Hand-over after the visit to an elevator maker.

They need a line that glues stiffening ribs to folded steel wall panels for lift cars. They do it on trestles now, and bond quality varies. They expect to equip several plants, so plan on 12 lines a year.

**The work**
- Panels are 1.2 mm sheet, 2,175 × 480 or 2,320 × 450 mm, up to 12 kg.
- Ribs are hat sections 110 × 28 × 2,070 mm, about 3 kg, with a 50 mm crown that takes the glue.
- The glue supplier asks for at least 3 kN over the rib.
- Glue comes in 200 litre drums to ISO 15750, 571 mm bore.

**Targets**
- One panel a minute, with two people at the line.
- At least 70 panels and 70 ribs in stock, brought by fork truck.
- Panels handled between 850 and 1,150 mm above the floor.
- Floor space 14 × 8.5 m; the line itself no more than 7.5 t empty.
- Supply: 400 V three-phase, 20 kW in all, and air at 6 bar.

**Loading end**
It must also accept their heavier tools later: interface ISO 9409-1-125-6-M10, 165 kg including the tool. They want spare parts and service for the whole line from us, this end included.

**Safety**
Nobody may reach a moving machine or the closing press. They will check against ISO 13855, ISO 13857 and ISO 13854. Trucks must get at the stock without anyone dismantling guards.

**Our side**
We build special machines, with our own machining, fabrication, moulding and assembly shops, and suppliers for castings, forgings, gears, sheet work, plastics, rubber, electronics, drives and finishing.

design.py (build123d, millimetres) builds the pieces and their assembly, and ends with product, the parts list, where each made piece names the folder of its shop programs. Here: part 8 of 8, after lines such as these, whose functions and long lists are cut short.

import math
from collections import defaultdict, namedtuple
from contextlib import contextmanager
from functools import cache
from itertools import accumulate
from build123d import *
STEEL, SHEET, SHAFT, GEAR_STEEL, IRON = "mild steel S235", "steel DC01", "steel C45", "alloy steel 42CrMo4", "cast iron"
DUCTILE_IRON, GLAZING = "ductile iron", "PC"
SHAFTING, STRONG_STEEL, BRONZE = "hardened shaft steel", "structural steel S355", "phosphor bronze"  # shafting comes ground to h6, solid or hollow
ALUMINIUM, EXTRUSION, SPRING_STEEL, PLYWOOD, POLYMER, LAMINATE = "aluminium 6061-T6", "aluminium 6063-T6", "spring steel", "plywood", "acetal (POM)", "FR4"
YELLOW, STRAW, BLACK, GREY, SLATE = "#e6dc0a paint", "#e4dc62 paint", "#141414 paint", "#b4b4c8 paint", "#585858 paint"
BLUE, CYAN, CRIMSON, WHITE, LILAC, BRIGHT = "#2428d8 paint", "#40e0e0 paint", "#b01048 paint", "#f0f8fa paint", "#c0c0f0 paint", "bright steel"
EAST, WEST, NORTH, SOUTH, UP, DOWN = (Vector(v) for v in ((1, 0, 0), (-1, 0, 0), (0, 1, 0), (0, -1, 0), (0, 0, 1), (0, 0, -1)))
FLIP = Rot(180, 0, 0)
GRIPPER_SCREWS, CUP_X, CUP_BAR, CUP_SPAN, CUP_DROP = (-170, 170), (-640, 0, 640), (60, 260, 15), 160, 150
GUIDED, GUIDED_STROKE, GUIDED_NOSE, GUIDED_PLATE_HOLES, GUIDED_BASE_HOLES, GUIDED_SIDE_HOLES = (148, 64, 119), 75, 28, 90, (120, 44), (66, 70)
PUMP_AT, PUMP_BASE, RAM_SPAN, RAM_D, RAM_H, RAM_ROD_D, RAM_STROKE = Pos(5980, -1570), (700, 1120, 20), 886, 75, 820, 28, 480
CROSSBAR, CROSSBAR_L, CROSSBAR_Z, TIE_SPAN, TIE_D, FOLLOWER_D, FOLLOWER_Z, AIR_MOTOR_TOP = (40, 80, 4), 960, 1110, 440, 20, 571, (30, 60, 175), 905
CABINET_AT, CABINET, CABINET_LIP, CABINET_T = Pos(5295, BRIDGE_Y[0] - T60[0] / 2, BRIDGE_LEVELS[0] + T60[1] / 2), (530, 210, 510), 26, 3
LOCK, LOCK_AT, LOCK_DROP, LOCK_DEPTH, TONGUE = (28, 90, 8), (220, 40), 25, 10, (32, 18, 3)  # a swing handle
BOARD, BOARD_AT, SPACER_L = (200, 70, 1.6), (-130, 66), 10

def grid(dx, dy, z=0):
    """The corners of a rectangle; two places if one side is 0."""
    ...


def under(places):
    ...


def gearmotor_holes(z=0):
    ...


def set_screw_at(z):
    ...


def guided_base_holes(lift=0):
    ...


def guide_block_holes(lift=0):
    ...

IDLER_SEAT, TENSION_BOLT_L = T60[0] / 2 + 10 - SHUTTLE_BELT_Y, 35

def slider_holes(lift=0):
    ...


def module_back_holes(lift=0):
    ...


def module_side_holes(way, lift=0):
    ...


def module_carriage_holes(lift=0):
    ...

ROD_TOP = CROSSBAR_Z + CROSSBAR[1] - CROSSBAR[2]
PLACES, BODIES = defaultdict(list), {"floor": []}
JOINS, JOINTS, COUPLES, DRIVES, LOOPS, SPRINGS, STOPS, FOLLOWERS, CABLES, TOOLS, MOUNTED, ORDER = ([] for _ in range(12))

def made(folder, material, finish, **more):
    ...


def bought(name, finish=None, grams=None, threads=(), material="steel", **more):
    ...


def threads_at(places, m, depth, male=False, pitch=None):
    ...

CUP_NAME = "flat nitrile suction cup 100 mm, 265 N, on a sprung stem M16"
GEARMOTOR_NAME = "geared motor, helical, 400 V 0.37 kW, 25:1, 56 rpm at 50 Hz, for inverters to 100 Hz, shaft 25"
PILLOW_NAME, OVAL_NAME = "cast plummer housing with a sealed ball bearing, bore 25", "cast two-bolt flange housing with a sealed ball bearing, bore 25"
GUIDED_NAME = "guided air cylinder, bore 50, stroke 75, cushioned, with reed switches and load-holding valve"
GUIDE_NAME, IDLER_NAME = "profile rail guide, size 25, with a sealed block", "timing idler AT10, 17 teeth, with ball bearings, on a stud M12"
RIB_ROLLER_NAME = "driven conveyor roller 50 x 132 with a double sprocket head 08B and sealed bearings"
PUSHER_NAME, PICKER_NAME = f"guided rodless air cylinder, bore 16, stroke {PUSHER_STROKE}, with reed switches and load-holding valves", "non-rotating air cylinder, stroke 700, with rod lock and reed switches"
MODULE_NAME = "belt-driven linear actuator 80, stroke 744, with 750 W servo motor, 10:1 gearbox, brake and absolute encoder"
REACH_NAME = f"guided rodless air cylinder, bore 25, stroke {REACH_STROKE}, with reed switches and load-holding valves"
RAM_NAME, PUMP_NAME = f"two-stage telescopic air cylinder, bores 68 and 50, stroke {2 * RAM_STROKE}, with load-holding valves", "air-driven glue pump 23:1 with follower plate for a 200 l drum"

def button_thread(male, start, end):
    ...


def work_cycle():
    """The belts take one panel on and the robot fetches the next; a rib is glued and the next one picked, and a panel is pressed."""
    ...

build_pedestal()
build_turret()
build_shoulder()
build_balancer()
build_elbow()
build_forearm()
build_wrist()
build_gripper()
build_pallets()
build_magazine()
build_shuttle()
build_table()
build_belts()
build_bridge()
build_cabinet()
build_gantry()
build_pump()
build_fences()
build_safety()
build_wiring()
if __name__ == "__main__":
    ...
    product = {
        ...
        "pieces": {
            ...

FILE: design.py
            "J6 cross shaft": made("j6_cross_shaft", SHAFTING, BRIGHT),
            "J5 quill": made("j5_quill", SHAFT, BRIGHT),
            "J6 quill shaft": made("j6_quill_shaft", SHAFTING, BRIGHT),
            "J6 input shaft": made("j6_input_shaft", SHAFTING, BRIGHT),
            "Wrist housing": made("wrist_housing", IRON, YELLOW),
            "Wrist cover": made("wrist_cover", STEEL, YELLOW),
            "Wrist link": made("wrist_link", IRON, YELLOW),
            "Link cover": made("link_cover", STEEL, YELLOW),
            "J5 side pinion": made("j5_side_pinion", GEAR_STEEL, BRIGHT),
            "J6 side pinion": made("j6_side_pinion", GEAR_STEEL, BRIGHT),
            "J5 side gear": made("j5_side_gear", GEAR_STEEL, BRIGHT),
            "J6 side gear": made("j6_side_gear", GEAR_STEEL, BRIGHT),
            "Idler gear": made("idler_gear", GEAR_STEEL, BRIGHT),
            "Large bevel": bought("mitre gear, module 2, 24 teeth, case-hardened and ground, 24 N m, stepped bore 25 with keyway", BRIGHT, 200),
            "Small bevel": bought("mitre gear, module 2, 16 teeth, case-hardened and ground, 11 N m, bore 12 with keyway", BRIGHT, 55),
            "Tool bevel": bought("mitre gear, module 2, 24 teeth, case-hardened and ground, 24 N m, bore 12 with keyway", BRIGHT, 150),
            "Bearing cap": made("bearing_cap", SHAFT, BRIGHT),
            "Thrust bearing": bought("needle thrust bearing AXK1226 with two washers AS1226, 12 x 26 x 4", BRIGHT, 10),
            "Steady bush": made("steady_bush", BRONZE, "bronze"),
            "Thrust collar": made("thrust_collar", SHAFT, BRIGHT),
            "Idler pin": made("idler_pin", GEAR_STEEL, BRIGHT),
            "Idler spacer": made("idler_spacer", SHAFT, BRIGHT),
            "Idler circlip": bought("internal circlip for a 28 mm bore, 1.2 thick", "blackened steel", 2, material=SPRING_STEEL, flexible=True),
            "Snap ring 12": bought("external circlip without lugs, snap ring SW 12", "blackened steel", 0.4, material=SPRING_STEEL, flexible=True),
            "Snap ring 25": bought("external circlip without lugs, snap ring SW 25", "blackened steel", 1.3, material=SPRING_STEEL, flexible=True),
            "Snap ring 40": bought("external circlip without lugs, snap ring SW 40", "blackened steel", 3.5, material=SPRING_STEEL, flexible=True),
            "Shim": bought("shim washer 12 x 18, chosen from 0.1 to 1 thick", BRIGHT, 0.5),
            "Spring washer": bought("slotted conical spring washer for bearing preload, 12.5 x 24 x 0.5, free height 3, 85 N at 2", "blackened steel", 1.3, material=SPRING_STEEL, flexible=True),
            "Key": bought("parallel key DIN6885 A 5 x 5 x 12, steel C45", BRIGHT, 2),
            "Small key": bought("parallel key DIN6885 A 4 x 4 x 14, steel C45", BRIGHT, 1.6),
            "Needle bearing": bought("drawn cup needle bearing HK1210, 12 x 16 x 10", BRIGHT, 5),
            "Inner ring 6001": bought("BEARING 6001"),
            "Outer ring 6001": bought("BEARING 6001"),
            "Inner ring 6205": bought("BEARING 6205"),
            "Outer ring 6205": bought("BEARING 6205"),
            "Inner ring 6008": bought("deep groove ball bearing 6008, 40 x 68 x 15", BRIGHT, 70),
            "Outer ring 6008": bought("deep groove ball bearing 6008, 40 x 68 x 15", BRIGHT, 120),
            "Inner ring 6808": bought("deep groove ball bearing 6808, 40 x 52 x 7", BRIGHT, 13),
            "Outer ring 6808": bought("deep groove ball bearing 6808, 40 x 52 x 7", BRIGHT, 20),
            "Inner ring 6010": bought("deep groove ball bearing 6010, 50 x 80 x 16, sealed", BRIGHT, 100),
            "Outer ring 6010": bought("deep groove ball bearing 6010, 50 x 80 x 16, sealed", BRIGHT, 160),
            "Tool flange": made("tool_flange", ALUMINIUM, YELLOW),
            "Tool neck": made("tool_neck", ALUMINIUM, YELLOW),
            "Gripper plate": made("gripper_plate", ALUMINIUM, YELLOW),
            "Gripper rail": made("gripper_rail", EXTRUSION, "aluminium"),
            "Gripper tie": made("gripper_tie", EXTRUSION, "aluminium"),

            "Cup bar": made("cup_bar", ALUMINIUM, BLACK),
            "Nut": bought("ISO4032 M8"),
            "Cup stem": bought(CUP_NAME, "blackened steel", 260, threads_at([Pos()], 16, CUP_BAR[2], male=True)),
            "Suction cup": bought(CUP_NAME, "#d0d0ec rubber", 55, material="nitrile rubber"),
            "Vacuum ejector": bought("vacuum ejector pair with check valves, vacuum switch and 24 V 3 W valves", "#d86410 plastic", 700, material="aluminium"),
            "Vacuum gauge": bought("vacuum gauge 34 mm on a clip for slot 8", "black plastic", 60, material="PA6"),
            "Fence post": made("fence_post", STEEL, BLACK),
            "Fence rear rail": made("fence_rear_rail", STEEL, BLACK),
            "Fence middle rail": made("fence_middle_rail", STEEL, BLACK),
            "Fence front rail": made("fence_front_rail", STEEL, BLACK),
            "Fence cross rail": made("fence_cross_rail", STEEL, BLACK),
            "Store end rail": made("store_end_rail", STEEL, BLACK),
            "Store side rail": made("store_side_rail", STEEL, BLACK),
            "Anchor lug": made("anchor_lug", STEEL, BLACK),
            "Device plate": made("device_plate", STEEL, BLACK),
            "Corner bracket": made("corner_bracket", STEEL, BLACK),
            "Stop station": bought("control station IP65 with an emergency stop mushroom, two break contacts, and a start button, 24 V", "#c01818 plastic", 260, material="PC"),
            "Light curtain": bought("safety light curtain, sender or receiver, type 4, 14 mm resolution, 420 high with no blind ends, 24 V 4 W", BLACK, 470, material="aluminium"),
            "Area scanner": bought("safety laser scanner, 275 degrees, 5.5 m protective field, 24 V 5 W", BLACK, 670, material="aluminium"),
            "Stacked panel": bought("elevator wall panel 480 x 2175 x 1.2, filmed, without its rib", "#58f050 paint", 11700, prop=True),
            "Wall panel": bought("elevator wall panel 450 x 2320 x 1.2", WHITE, 11400, prop=True),
            "Rib": bought("stiffening rib, hat section 110 x 28 x 1.2", "#8a8a8a paint", 3150, prop=True),
            "Pallet track side": made("pallet_track_side", STEEL, "#a8b4d0 paint"),
            "Pallet track end": made("pallet_track_end", STEEL, "#a8b4d0 paint"),
            "Pallet track cover": made("pallet_track_cover", STEEL, "#eef2f8 paint"),
            "Track roller": bought("gravity conveyor roller 60 x 320 with sealed bearings, square axle ends", "#dcdcf0 paint", 1500),
            "Pallet guide": made("pallet_guide", STEEL, SLATE),
            "Track stop": made("track_stop", STEEL, SLATE),
            "Latch socket": made("latch_socket", STEEL, SLATE),
            "Latch pin": made("latch_pin", STEEL, "zinc steel"),
            "Pallet side beam": made("pallet_side_beam", STEEL, "#8c8890 paint"),
            "Pallet cross beam": made("pallet_cross_beam", STEEL, "#8c8890 paint"),
            "Pallet leg": made("pallet_leg", STEEL, "#8c8890 paint"),
            "Fork guide": made("fork_guide", STEEL, "#8c8890 paint"),
            "Pallet board": made("pallet_board", PLYWOOD, "#f4b878 paint"),
            "Magazine track side": made("magazine_track_side", STEEL, BLUE),
            "Magazine track end": made("magazine_track_end", STEEL, BLUE),
            "Magazine track flange": made("magazine_track_flange", STEEL, BLUE),
            "Magazine guide": made("magazine_guide", STEEL, BLUE),
            "Magazine side beam": made("magazine_side_beam", STEEL, GREY),
            "Magazine cross beam": made("magazine_cross_beam", STEEL, GREY),
            "Fork pocket": made("fork_pocket", STEEL, GREY),
            "Magazine upright": made("magazine_upright", STEEL, GREY),
            "Magazine deck": made("magazine_deck", STEEL, "#f4f010 paint"),
            "Magazine end plate": made("magazine_end_plate", STEEL, "#a8b018 paint"),
            "Gearmotor": bought(GEARMOTOR_NAME, "#e4e4ee paint", 8200, threads_at(gearmotor_holes(), 8, 16), material="aluminium"),
            "Gearmotor shaft": bought(GEARMOTOR_NAME, BRIGHT, 2100),
            "Motor bracket": made("motor_bracket", STEEL, BLUE),
            "Track motor bracket": made("track_motor_bracket", STEEL, BLUE),
            "Sprocket": bought("sprocket 08B-1, 16 teeth, finished bore 25 with keyway", "blackened steel", 260, threads_at([set_screw_at(9)], 6, 12)),
            "Double sprocket": bought("sprocket for two single chains 08B-1, 16 teeth, finished bore 25 with keyway", "blackened steel", 480, threads_at([set_screw_at(9)], 6, 12)),
            "Set screw": bought("ISO4026 M6x10"),
            "Shaft key": bought("parallel key DIN6885 A 8 x 7 x 25, steel C45", BRIGHT, 10),
            "Drive chain": bought("roller chain 08B-1, 50 links, with a connecting link", "blackened steel", 440),
            "Chain guard": made("chain_guard", SHEET, BLUE),
            "Track drive guard": made("track_drive_guard", SHEET, BLUE),
            "Guard end": made("guard_end", STEEL, BLUE),
            "Pillow block": bought(PILLOW_NAME, BLACK, 715, material="cast iron"),
            "Pillow block ring": bought(PILLOW_NAME, BRIGHT, 86),
            "Flanged unit": bought(OVAL_NAME, BLACK, 535, material="cast iron"),
            "Flanged unit ring": bought(OVAL_NAME, BRIGHT, 86),
            "Bearing pad": made("bearing_pad", STEEL, "#e8e030 paint"),
            "Leg plate": made("leg_plate", STEEL, GREY),
            "Table leg plate": made("table_leg_plate", STEEL, GREY),
            "Levelling foot": bought("levelling foot M16 x 80, steel base 120", "zinc steel", 900, threads_at([Pos(0, 0, 115)], 16, 80, male=True)),
            "Square foot": bought("levelling foot M16 x 80, square steel base 130", "zinc steel", 1700, threads_at([Pos(0, 0, 115)], 16, 80, male=True)),
            "Guided cylinder": bought(GUIDED_NAME, "#b8a458 paint", 3300, threads_at(guided_base_holes(), 8, 16), material="aluminium"),
            "Guided cylinder slide": bought(GUIDED_NAME, BRIGHT, 2200, threads_at(grid(GUIDED_PLATE_HOLES, 0, GUIDED_NOSE), 8, 16)),
            "Panel sensor": bought("diffuse photoelectric sensor M12 x 1, 24 V PNP, 300 mm", "nickel", 35, threads_at([Pos(0, 0, 25)], 12, 50, male=True, pitch=1), material="brass"),
            "Sensor nut": bought("ISO4035 M12x1"),
            "Sensor tab": made("sensor_tab", STEEL, GREY),
            "Foot nut": bought("ISO4035 M16"),
            "Belt leg": made("belt_leg", STEEL, GREY),
            "Belt cross tube": made("belt_cross_tube", STEEL, GREY),
            "Belt low tie": made("belt_low_tie", STEEL, GREY),
            "Belt low rail": made("belt_low_rail", STEEL, "#e0e4f0 paint"),
            "Belt bearer": made("belt_bearer", STEEL, GREY),
            "Belt rail": made("belt_rail", STEEL, BLACK),
            "Wear strip": made("wear_strip", POLYMER, "black plastic"),
            "Strip screw": bought("ISO10642 M4x16"),
            "Head cheek": made("head_cheek", STEEL, GREY),
            "Tail cheek": made("tail_cheek", STEEL, GREY),
            "Tail axle": made("tail_axle", SHAFT, BRIGHT),
            "Tail pulley": made("tail_pulley", ALUMINIUM, "aluminium"),
            "Tail washer": bought("support washer 25 x 32 x 1.5", BRIGHT, 3.5),
            "Head pulley": made("head_pulley", ALUMINIUM, "aluminium"),
            "Head shaft": made("head_shaft", SHAFT, BRIGHT),
            "Conveyor belt": bought("polyurethane conveyor belt 45 x 3 with a K6 guide, fabric ply, 6860 long, spliced in place", "#14e614 rubber", 1260, material="polyurethane rubber"),
            "Sensor plate": made("sensor_plate", STEEL, "#f8f0a0 paint"),
            "Table leg": made("table_leg", STEEL, GREY),
            "Table post": made("table_post", STEEL, GREY),
            "Table rail": made("table_rail", STEEL, GREY),
            "Table near rail": made("table_near_rail", STEEL, GREY),
            "Table middle rail": made("table_middle_rail", STEEL, GREY),
            "Table far rail": made("table_far_rail", STEEL, GREY),
            "Table low rail": made("table_low_rail", STEEL, GREY),
            "Table near low rail": made("table_near_low_rail", STEEL, GREY),
            "Table middle low rail": made("table_middle_low_rail", STEEL, GREY),
            "Table tie": made("table_tie", STEEL, GREY),
            "Table low tie": made("table_low_tie", STEEL, GREY),
            "Table stop arm": made("table_stop_arm", STEEL, GREY),
            "Table stop": made("table_stop", STEEL, GREY),
            "Roller tube": made("roller_tube", STEEL, "#dcdcdc paint"),
            "Roller journal": made("roller_journal", STEEL, BRIGHT),
            "Drive journal": made("drive_journal", STEEL, BRIGHT),
            "Table chain": bought("roller chain 08B-1, 48 links, with a connecting link", "blackened steel", 420),
            "Table gap chain": bought("roller chain 08B-1, 80 links, with a connecting link", "blackened steel", 700),
            "Table guard back": made("table_guard_back", STEEL, GREY),
            "Table guard": made("table_guard", SHEET, GREY),
            "Shuttle leg": made("shuttle_leg", STEEL, GREY),
            "Shuttle tie": made("shuttle_tie", STEEL, GREY),
            "Shuttle low rail": made("shuttle_low_rail", STEEL, GREY),
            "Shuttle beam": made("shuttle_beam", STEEL, GREY),
            "Shuttle motor plate": made("shuttle_motor_plate", STEEL, "#0808f0 paint"),
            "End stop": made("end_stop", STEEL, SLATE),
            "Guide rail": bought(GUIDE_NAME, BRIGHT, 2700),
            "Guide block": bought(GUIDE_NAME, BRIGHT, 520, threads_at(guide_block_holes(), 6, 12)),
            "Carriage plate": made("carriage_plate", STEEL, WHITE),
            "Carriage upright": made("carriage_upright", STEEL, GREY),
            "Carriage gusset": made("carriage_gusset", STEEL, GREY),
            "Belt anchor": made("belt_anchor", STEEL, GREY),
            "Belt clamp": made("belt_clamp", STEEL, "zinc steel"),
            "Lift bar": made("lift_bar", POLYMER, "#0808f0 plastic"),
            "Bar screw": bought("ISO10642 M8x40"),
            "Shuttle shaft": made("shuttle_shaft", SHAFT, "#f08810 paint"),
            "Timing pulley": bought("timing pulley AT10, 17 teeth, for a 25 mm belt, bore 25 with keyway", "aluminium", 170, threads_at([set_screw_at(24)], 6, 12), material="aluminium"),
            "Timing idler": bought(IDLER_NAME, "aluminium", 160, material="aluminium"),
            "Shuttle belt": bought("timing belt AT10 x 25, 2760 long, steel cords", "#f4a080 rubber", 430, material="polyurethane rubber"),
            "Idler stud": bought(IDLER_NAME, "blackened steel", 110, threads_at([Pos(0, 0, IDLER_SEAT)], 12, 24, male=True)),
            "Idler lug": made("idler_lug", STEEL, BLUE),
            "Tension bolt": bought(f"ISO4017 M5x{TENSION_BOLT_L}"),
            "Idler nut": bought("ISO4032 M12"),
            "Rib track rail": made("rib_track_rail", STEEL, BLACK),
            "Rib track leg": made("rib_track_leg", STEEL, BLACK),
            "Rib track tie": made("rib_track_tie", STEEL, BLACK),
            "Rib track low rail": made("rib_track_low_rail", STEEL, BLACK),
            "Portal post": made("portal_post", STEEL, BLACK),
            "Portal head": made("portal_head", STEEL, BLACK),
            "Roller lug": made("roller_lug", STEEL, BLACK),
            "Rib roller axle": bought(RIB_ROLLER_NAME, "zinc steel", 290),
            "Rib roller": bought(RIB_ROLLER_NAME, "#e0e0f4 paint", 620),
            "Track chain": bought("roller chain 08B-1, 56 links, with a connecting link", "blackened steel", 490),
            "Rib guide": made("rib_guide", POLYMER, "black plastic"),
            "Guide tab": made("guide_tab", STEEL, BLACK),
            "Rib stop arm": made("rib_stop_arm", STEEL, BLACK),
            "Rib stop": made("rib_stop", STEEL, BLACK),
            "Track guard": made("track_guard", SHEET, STRAW),
            "Valve plate": made("valve_plate", STEEL, BLACK),
            "Glue valve": bought("air-operated glue dispensing valve with nozzle, 250 bar, shut by its spring", "brushed stainless steel", 900, material="stainless steel 304"),
            "Bridge leg": made("bridge_leg", STEEL, BLACK),
            "Bay leg": made("bay_leg", STEEL, BLACK),
            "Bay rail": made("bay_rail", STEEL, BLACK),
            "Press anvil": made("press_anvil", STEEL, BLACK),
            "Anvil face": made("anvil_face", POLYMER, "black plastic"),
            "Bridge tie": made("bridge_tie", STEEL, BLACK),
            "Bridge rail": made("bridge_rail", STEEL, BLACK),
            "Bridge post": made("bridge_post", STEEL, BLACK),
            "Skid bar": made("skid_bar", STEEL, CRIMSON),
            "Press bearer": made("press_bearer", STEEL, "#106868 paint"),
            "Bridge top rail": made("bridge_top_rail", STEEL, BLACK),
            "Rodless cylinder": bought(PUSHER_NAME, "#98c8a8 paint", 3100, material="aluminium"),
            "Rodless slider": bought(PUSHER_NAME, "#486858 paint", 320, threads_at(slider_holes(), 5, 11), material="aluminium"),
            "Pusher finger": made("pusher_finger", SHEET, "zinc steel"),
            "Press plate": made("press_plate", STEEL, CYAN),
            "Press beam": made("press_beam", STEEL, CYAN),
            "Press pad": bought("polyurethane pad 200 x 150 x 15, 80 Shore A", "#c87828 rubber", 540, material="polyurethane rubber"),
            "Pad plate": made("pad_plate", STEEL, CYAN),
            "Glazing tab": made("glazing_tab", STEEL, BLACK),
            "Side deck": made("side_deck", GLAZING, "clear"),
            "Middle deck": made("middle_deck", GLAZING, "clear"),
            "Near deck": made("near_deck", GLAZING, "clear"),
            "Far deck": made("far_deck", GLAZING, "clear"),
            "Press roof": made("press_roof", GLAZING, "clear"),
            "Gantry post": made("gantry_post", STEEL, STRAW),
            "Gantry foot": made("gantry_foot", STEEL, STRAW),
            "Gantry gusset": made("gantry_gusset", STEEL, STRAW),
            "Post cap": made("post_cap", STEEL, STRAW),
            "Beam seat": made("beam_seat", STEEL, STRAW),
            "Gantry beam": made("gantry_beam", STEEL, STRAW),
            "Gantry arm": made("gantry_arm", STEEL, STRAW),
            "Arm cap": made("arm_cap", STEEL, STRAW),
            "Beam cap": made("beam_cap", STEEL, STRAW),
            "Splice plate": made("splice_plate", STEEL, "#909090 paint"),
            "Linear module": bought(MODULE_NAME, "#7890b8 paint", 11000, threads_at(module_back_holes(), 8, 14) + threads_at(module_side_holes(NORTH) + module_side_holes(SOUTH), 6, 14), material="aluminium"),
            "Module carriage": bought(MODULE_NAME, BLACK, 1500, threads_at(module_carriage_holes(), 8, 13), material="aluminium"),
            "Module servo": bought(MODULE_NAME, "#c8cce0 paint", 4200, material="aluminium"),
            "Cross plate": made("cross_plate", ALUMINIUM, GREY),
            "Cable tab": made("cable_tab", ALUMINIUM, WHITE),
            "Cable tray": made("cable_tray", ALUMINIUM, "#c8a810 paint"),
            "Picker cylinder": bought(PICKER_NAME, BLACK, 4300, material="aluminium"),
            "Picker rod": bought(PICKER_NAME, "#9890c0 paint", 1700, threads_at(under(grid(0, 20)), 6, 24), material="aluminium"),
            "Reach cylinder": bought(REACH_NAME, BLACK, 1900, material="aluminium"),
            "Reach slider": bought(REACH_NAME, BLACK, 320, threads_at(slider_holes(), 5, 11), material="aluminium"),
            "Picker bar": made("picker_bar", ALUMINIUM, BLACK),
            "Rib magnet": bought("electro-permanent holding magnet 40 mm, 24 V 6 W, 180 N on sheet, on a sprung stem M8", "zinc steel", 360, threads_at([Pos(0, 0, 10)], 8, 10, male=True)),
            "Pump base": made("pump_base", STEEL, "#dce4ff paint"),
            "Ram barrel": bought(RAM_NAME, GREY, 7500, threads_at([Pos(0, 0, PUMP_BASE[2])], 20, PUMP_BASE[2] - 1, male=True)),
            "Ram sleeve": bought(RAM_NAME, "chrome", 3400),
            "Ram rod": bought(RAM_NAME, "chrome", 4600, threads_at([Pos(0, 0, ROD_TOP)], 12, 26)),
            "Pump crossbar": made("pump_crossbar", STEEL, GREY),
            "Follower rod": made("follower_rod", SHAFT, "zinc steel"),
            "Pump hanger": made("pump_hanger", SHAFT, "zinc steel"),
            "Follower plate": bought(PUMP_NAME, "#d4d8ec paint", 24000, threads_at(grid(0, TIE_SPAN, FOLLOWER_Z[1] + 20), 12, 20, male=True), material="aluminium"),
            "Glue pump": bought(PUMP_NAME, "#d4d8ec paint", 48000, threads_at([Pos(0, 0, AIR_MOTOR_TOP + 20)], 12, 20, male=True)),
            "Cabinet wall": made("cabinet_wall", SHEET, "#6c6c6c paint"),
            "Cabinet roof": made("cabinet_roof", STEEL, "#989898 paint"),
            "Cabinet floor": made("cabinet_floor", STEEL, "#6c6c6c paint"),
            "Cabinet fan": bought("filter fan IP54, 130 x 130, with gasket and mat, 24 V 6 W, 55 m3/h", "#606870 plastic", 420, material="ABS V0"),
            "Outlet filter": bought("outlet filter IP54, 130 x 130, with gasket and mat", "#606870 plastic", 130, material="ABS V0"),
            "Earth stud": bought("earthing weld stud M6 x 16 with toothed washer and nut", "zinc steel", 8),
            "Cabinet door": made("cabinet_door", STEEL, "#505050 paint"),
            "Door lock": bought("swing-handle cabinet lock for a 22 mm hole, IP65", "black plastic", 70, button_thread(True, 0, -CABINET_T - LOCK_DEPTH) + threads_at([Pos(0, 0, -CABINET_T - LOCK_DEPTH) * FLIP], 6, 12), material="PA6"),
            "Lock tongue": bought("cranked tongue for a cabinet lock, 32 long", "zinc steel", 20),
            "Cable entry": bought("cable entry plate with 70 gripping grommets, 18 for 7 to 12 mm and 52 for 3 to 6.5 mm, IP54", "black plastic", 200, material="PA6"),
            "Top hat rail": bought("top-hat rail 35 x 7.5, 470 long", "zinc steel", 160),
            "Branch rail": bought("top-hat rail 35 x 7.5, 240 long", "zinc steel", 80),
            "Inverter": bought("frequency inverter 400 V 0.55 kW 1.7 A with safe torque off, rail clip", "#303438 plastic", 800, material="ABS"),
            "Servo drive": bought("servo drive 400 V 750 W, 2.1 A, 6.3 A peak, with brake output and safe torque off, rail clip", "#d8d8d0 plastic", 1400, material="ABS"),
            "Main breaker": bought("main breaker 3 x 25 A with earth and distribution terminals, rail clip", "#e8e8e8 plastic", 520, material="PA6"),
            "Contactor": bought("safety contactor 25 A, coil 24 V, rail clip", "#606870 plastic", 450, material="PA6"),
            "Safety relay": bought("configurable safety relay 24 V, 56 safe inputs, 12 safe outputs, rail clip", "#f0d000 plastic", 540, material="PA6"),
            "Power supply": bought("power supply 400 V to 24 V 10 A, rail clip", "aluminium", 900, material="aluminium"),
            "Line controller": bought("programmable controller 24 V, 40 inputs, 24 outputs 0.5 A, fieldbus, rail clip", "#485860 plastic", 480, material="ABS"),
            "Valve island": bought("valve island with four pressure regulators, six closed-centre 5/3 and three 3/2 valves 24 V 1 W, rail clip", "#8898b0 plastic", 950, material="aluminium"),
            "Dump valve": bought("dual-channel safety dump and soft-start valve 24 V 2 W, rail clip", "#8898b0 plastic", 450, material="aluminium"),
            "Branch breaker": bought("circuit breaker 3 x 10 A, curve C, rail clip", "#e8e8e8 plastic", 340, material="PA6"),
            "Isolator": bought("main isolator 3 x 32 A for a 22 mm hole, finger-safe", "#606870 plastic", 140, button_thread(True, 0, CABINET_T + 8), material="PA6"),
            "Isolator handle": bought("padlockable isolator handle with ring nut M22 x 1", "#c01818 plastic", 40, button_thread(False, 0, 9), material="PA6"),
            "Sensor board": made("sensor_board", LAMINATE, "green"),
            "Board spacer": bought("hexagon spacer M3 x 10, male and female", "brass", 2, threads_at([Pos()], 3, 5, male=True) + threads_at([Pos(0, 0, SPACER_L)], 3, 7), material="brass"),
            "Stop button": bought("emergency stop mushroom button 22 mm, twist release, two break contacts", "#c01818 plastic", 60, button_thread(True, 0, -16), material="PA6"),
            "Push button": bought("push button 22 mm, one make contact 24 V", "black plastic", 30, button_thread(True, 0, -16), material="PA6"),
            "Button nut": bought("ring nut M22 x 1 for a panel button", "black plastic", 3, button_thread(False, 0, 8), material="PA6"),
            **{name: bought(name.replace("Screw", "ISO7380" if name == "Screw M5x10" else "ISO4762")) for name in PLACES if name.startswith("Screw M")},
        },
        "bodies": BODIES, "joins": JOINS, "joints": JOINTS, "couples": COUPLES, "loops": LOOPS, "springs": SPRINGS, "stops": STOPS, "followers": FOLLOWERS,
        "drives": DRIVES, "tools": TOOLS, "order": ORDER, "stands": False, "mounted": MOUNTED,
        # Robot: its controller stands in a cabinet of its own and feeds the base connector (400 V servo outputs, 40 A peak; 24 V brakes; encoders; air).
        #   J1 and J2 have a hybrid cable each; one trunk goes up the lower arm and parts into J3 to J6 and the ejector's air, valves and vacuum switch.
        # 400 V, 3 x 25 A from the works, on 4 mm2: lockable isolator, main breaker, safety contactor, three branch breakers of 10 A. On 1.5 mm2 these feed
        #   five inverters (1.7 A each: belts 1 and 2, shuttle, table, rib track), two servo drives (2.1 A each, 6.3 A peak: gantry travel and lift,
        #   with brake and encoder in the same cable) and, ahead of the contactor, the power supply.
        # Earth: cabinet and door have a stud each; each motor, and the frame that it is bolted to, has a core of its cable.
        # 24 V, 10 A from the power supply: controller, safety relay and its devices (3.5 A), the filter fan, valves, the two rib magnets (0.25 A each, on a controller output)
        #   and the sensor board (1 A fuse): four sensors on the belts, two at the press, two on the rib track, two at the shuttle's ends, one on the table.
        # Air, 6 bar from the works: dump valve, valve island, then closed-centre valves for press, pushers, shuttle lifts, picker, reach and rams,
        #   and venting valves for glue valves, air motor and blow-off. Rams, air motor and blow-off have a regulator each; the rams move only while a door button is held.
        # Safety relay, two channels from each device and to the safe torque off of each of the seven drives; it watches the contactor by its mirror contact.
        #   Any of the nine stop buttons drops the contactor, the drives' torque and the dump valve, and stops the robot's controller; the load-holding valves then keep
        #   every cylinder where it is. Three scanners round the cell stop the robot and belts 1, two round the magazine the gantry and rib track, and two at the table
        #   the shuttle, its lifts and the rollers; each zone stays stopped until a station outside it is pressed.
        #   Four light curtains, the decks and the roofs enclose the press, which closes only while the curtains are clear and each operator holds the start button of his station.
        "cables": CABLES,
        "show": work_cycle(),
        # Each of these plates is screwed to its casting, and their dowel holes are reamed in one go through the plate
        "tolerances": {"together": [["Stop foot", "Base"], ["Balancer cheek", "Turret"], ["Motor plate", "Gear case"]]},
        "carries": [{"on": ["Cup bar-1", "Cup bar-2", "Cup bar-3"], "newtons": 200}, {"on": ["Picker bar-1"], "newtons": 50}, {"on": ["Lift bar-1", "Lift bar-2"], "newtons": 200}],
        "spec": {
            "grams": 6500000,
            "volts": 400, "watts": 20000,
            "mates": [["J6 reducer carrier-1", "PCD 125"]],
        },
    }
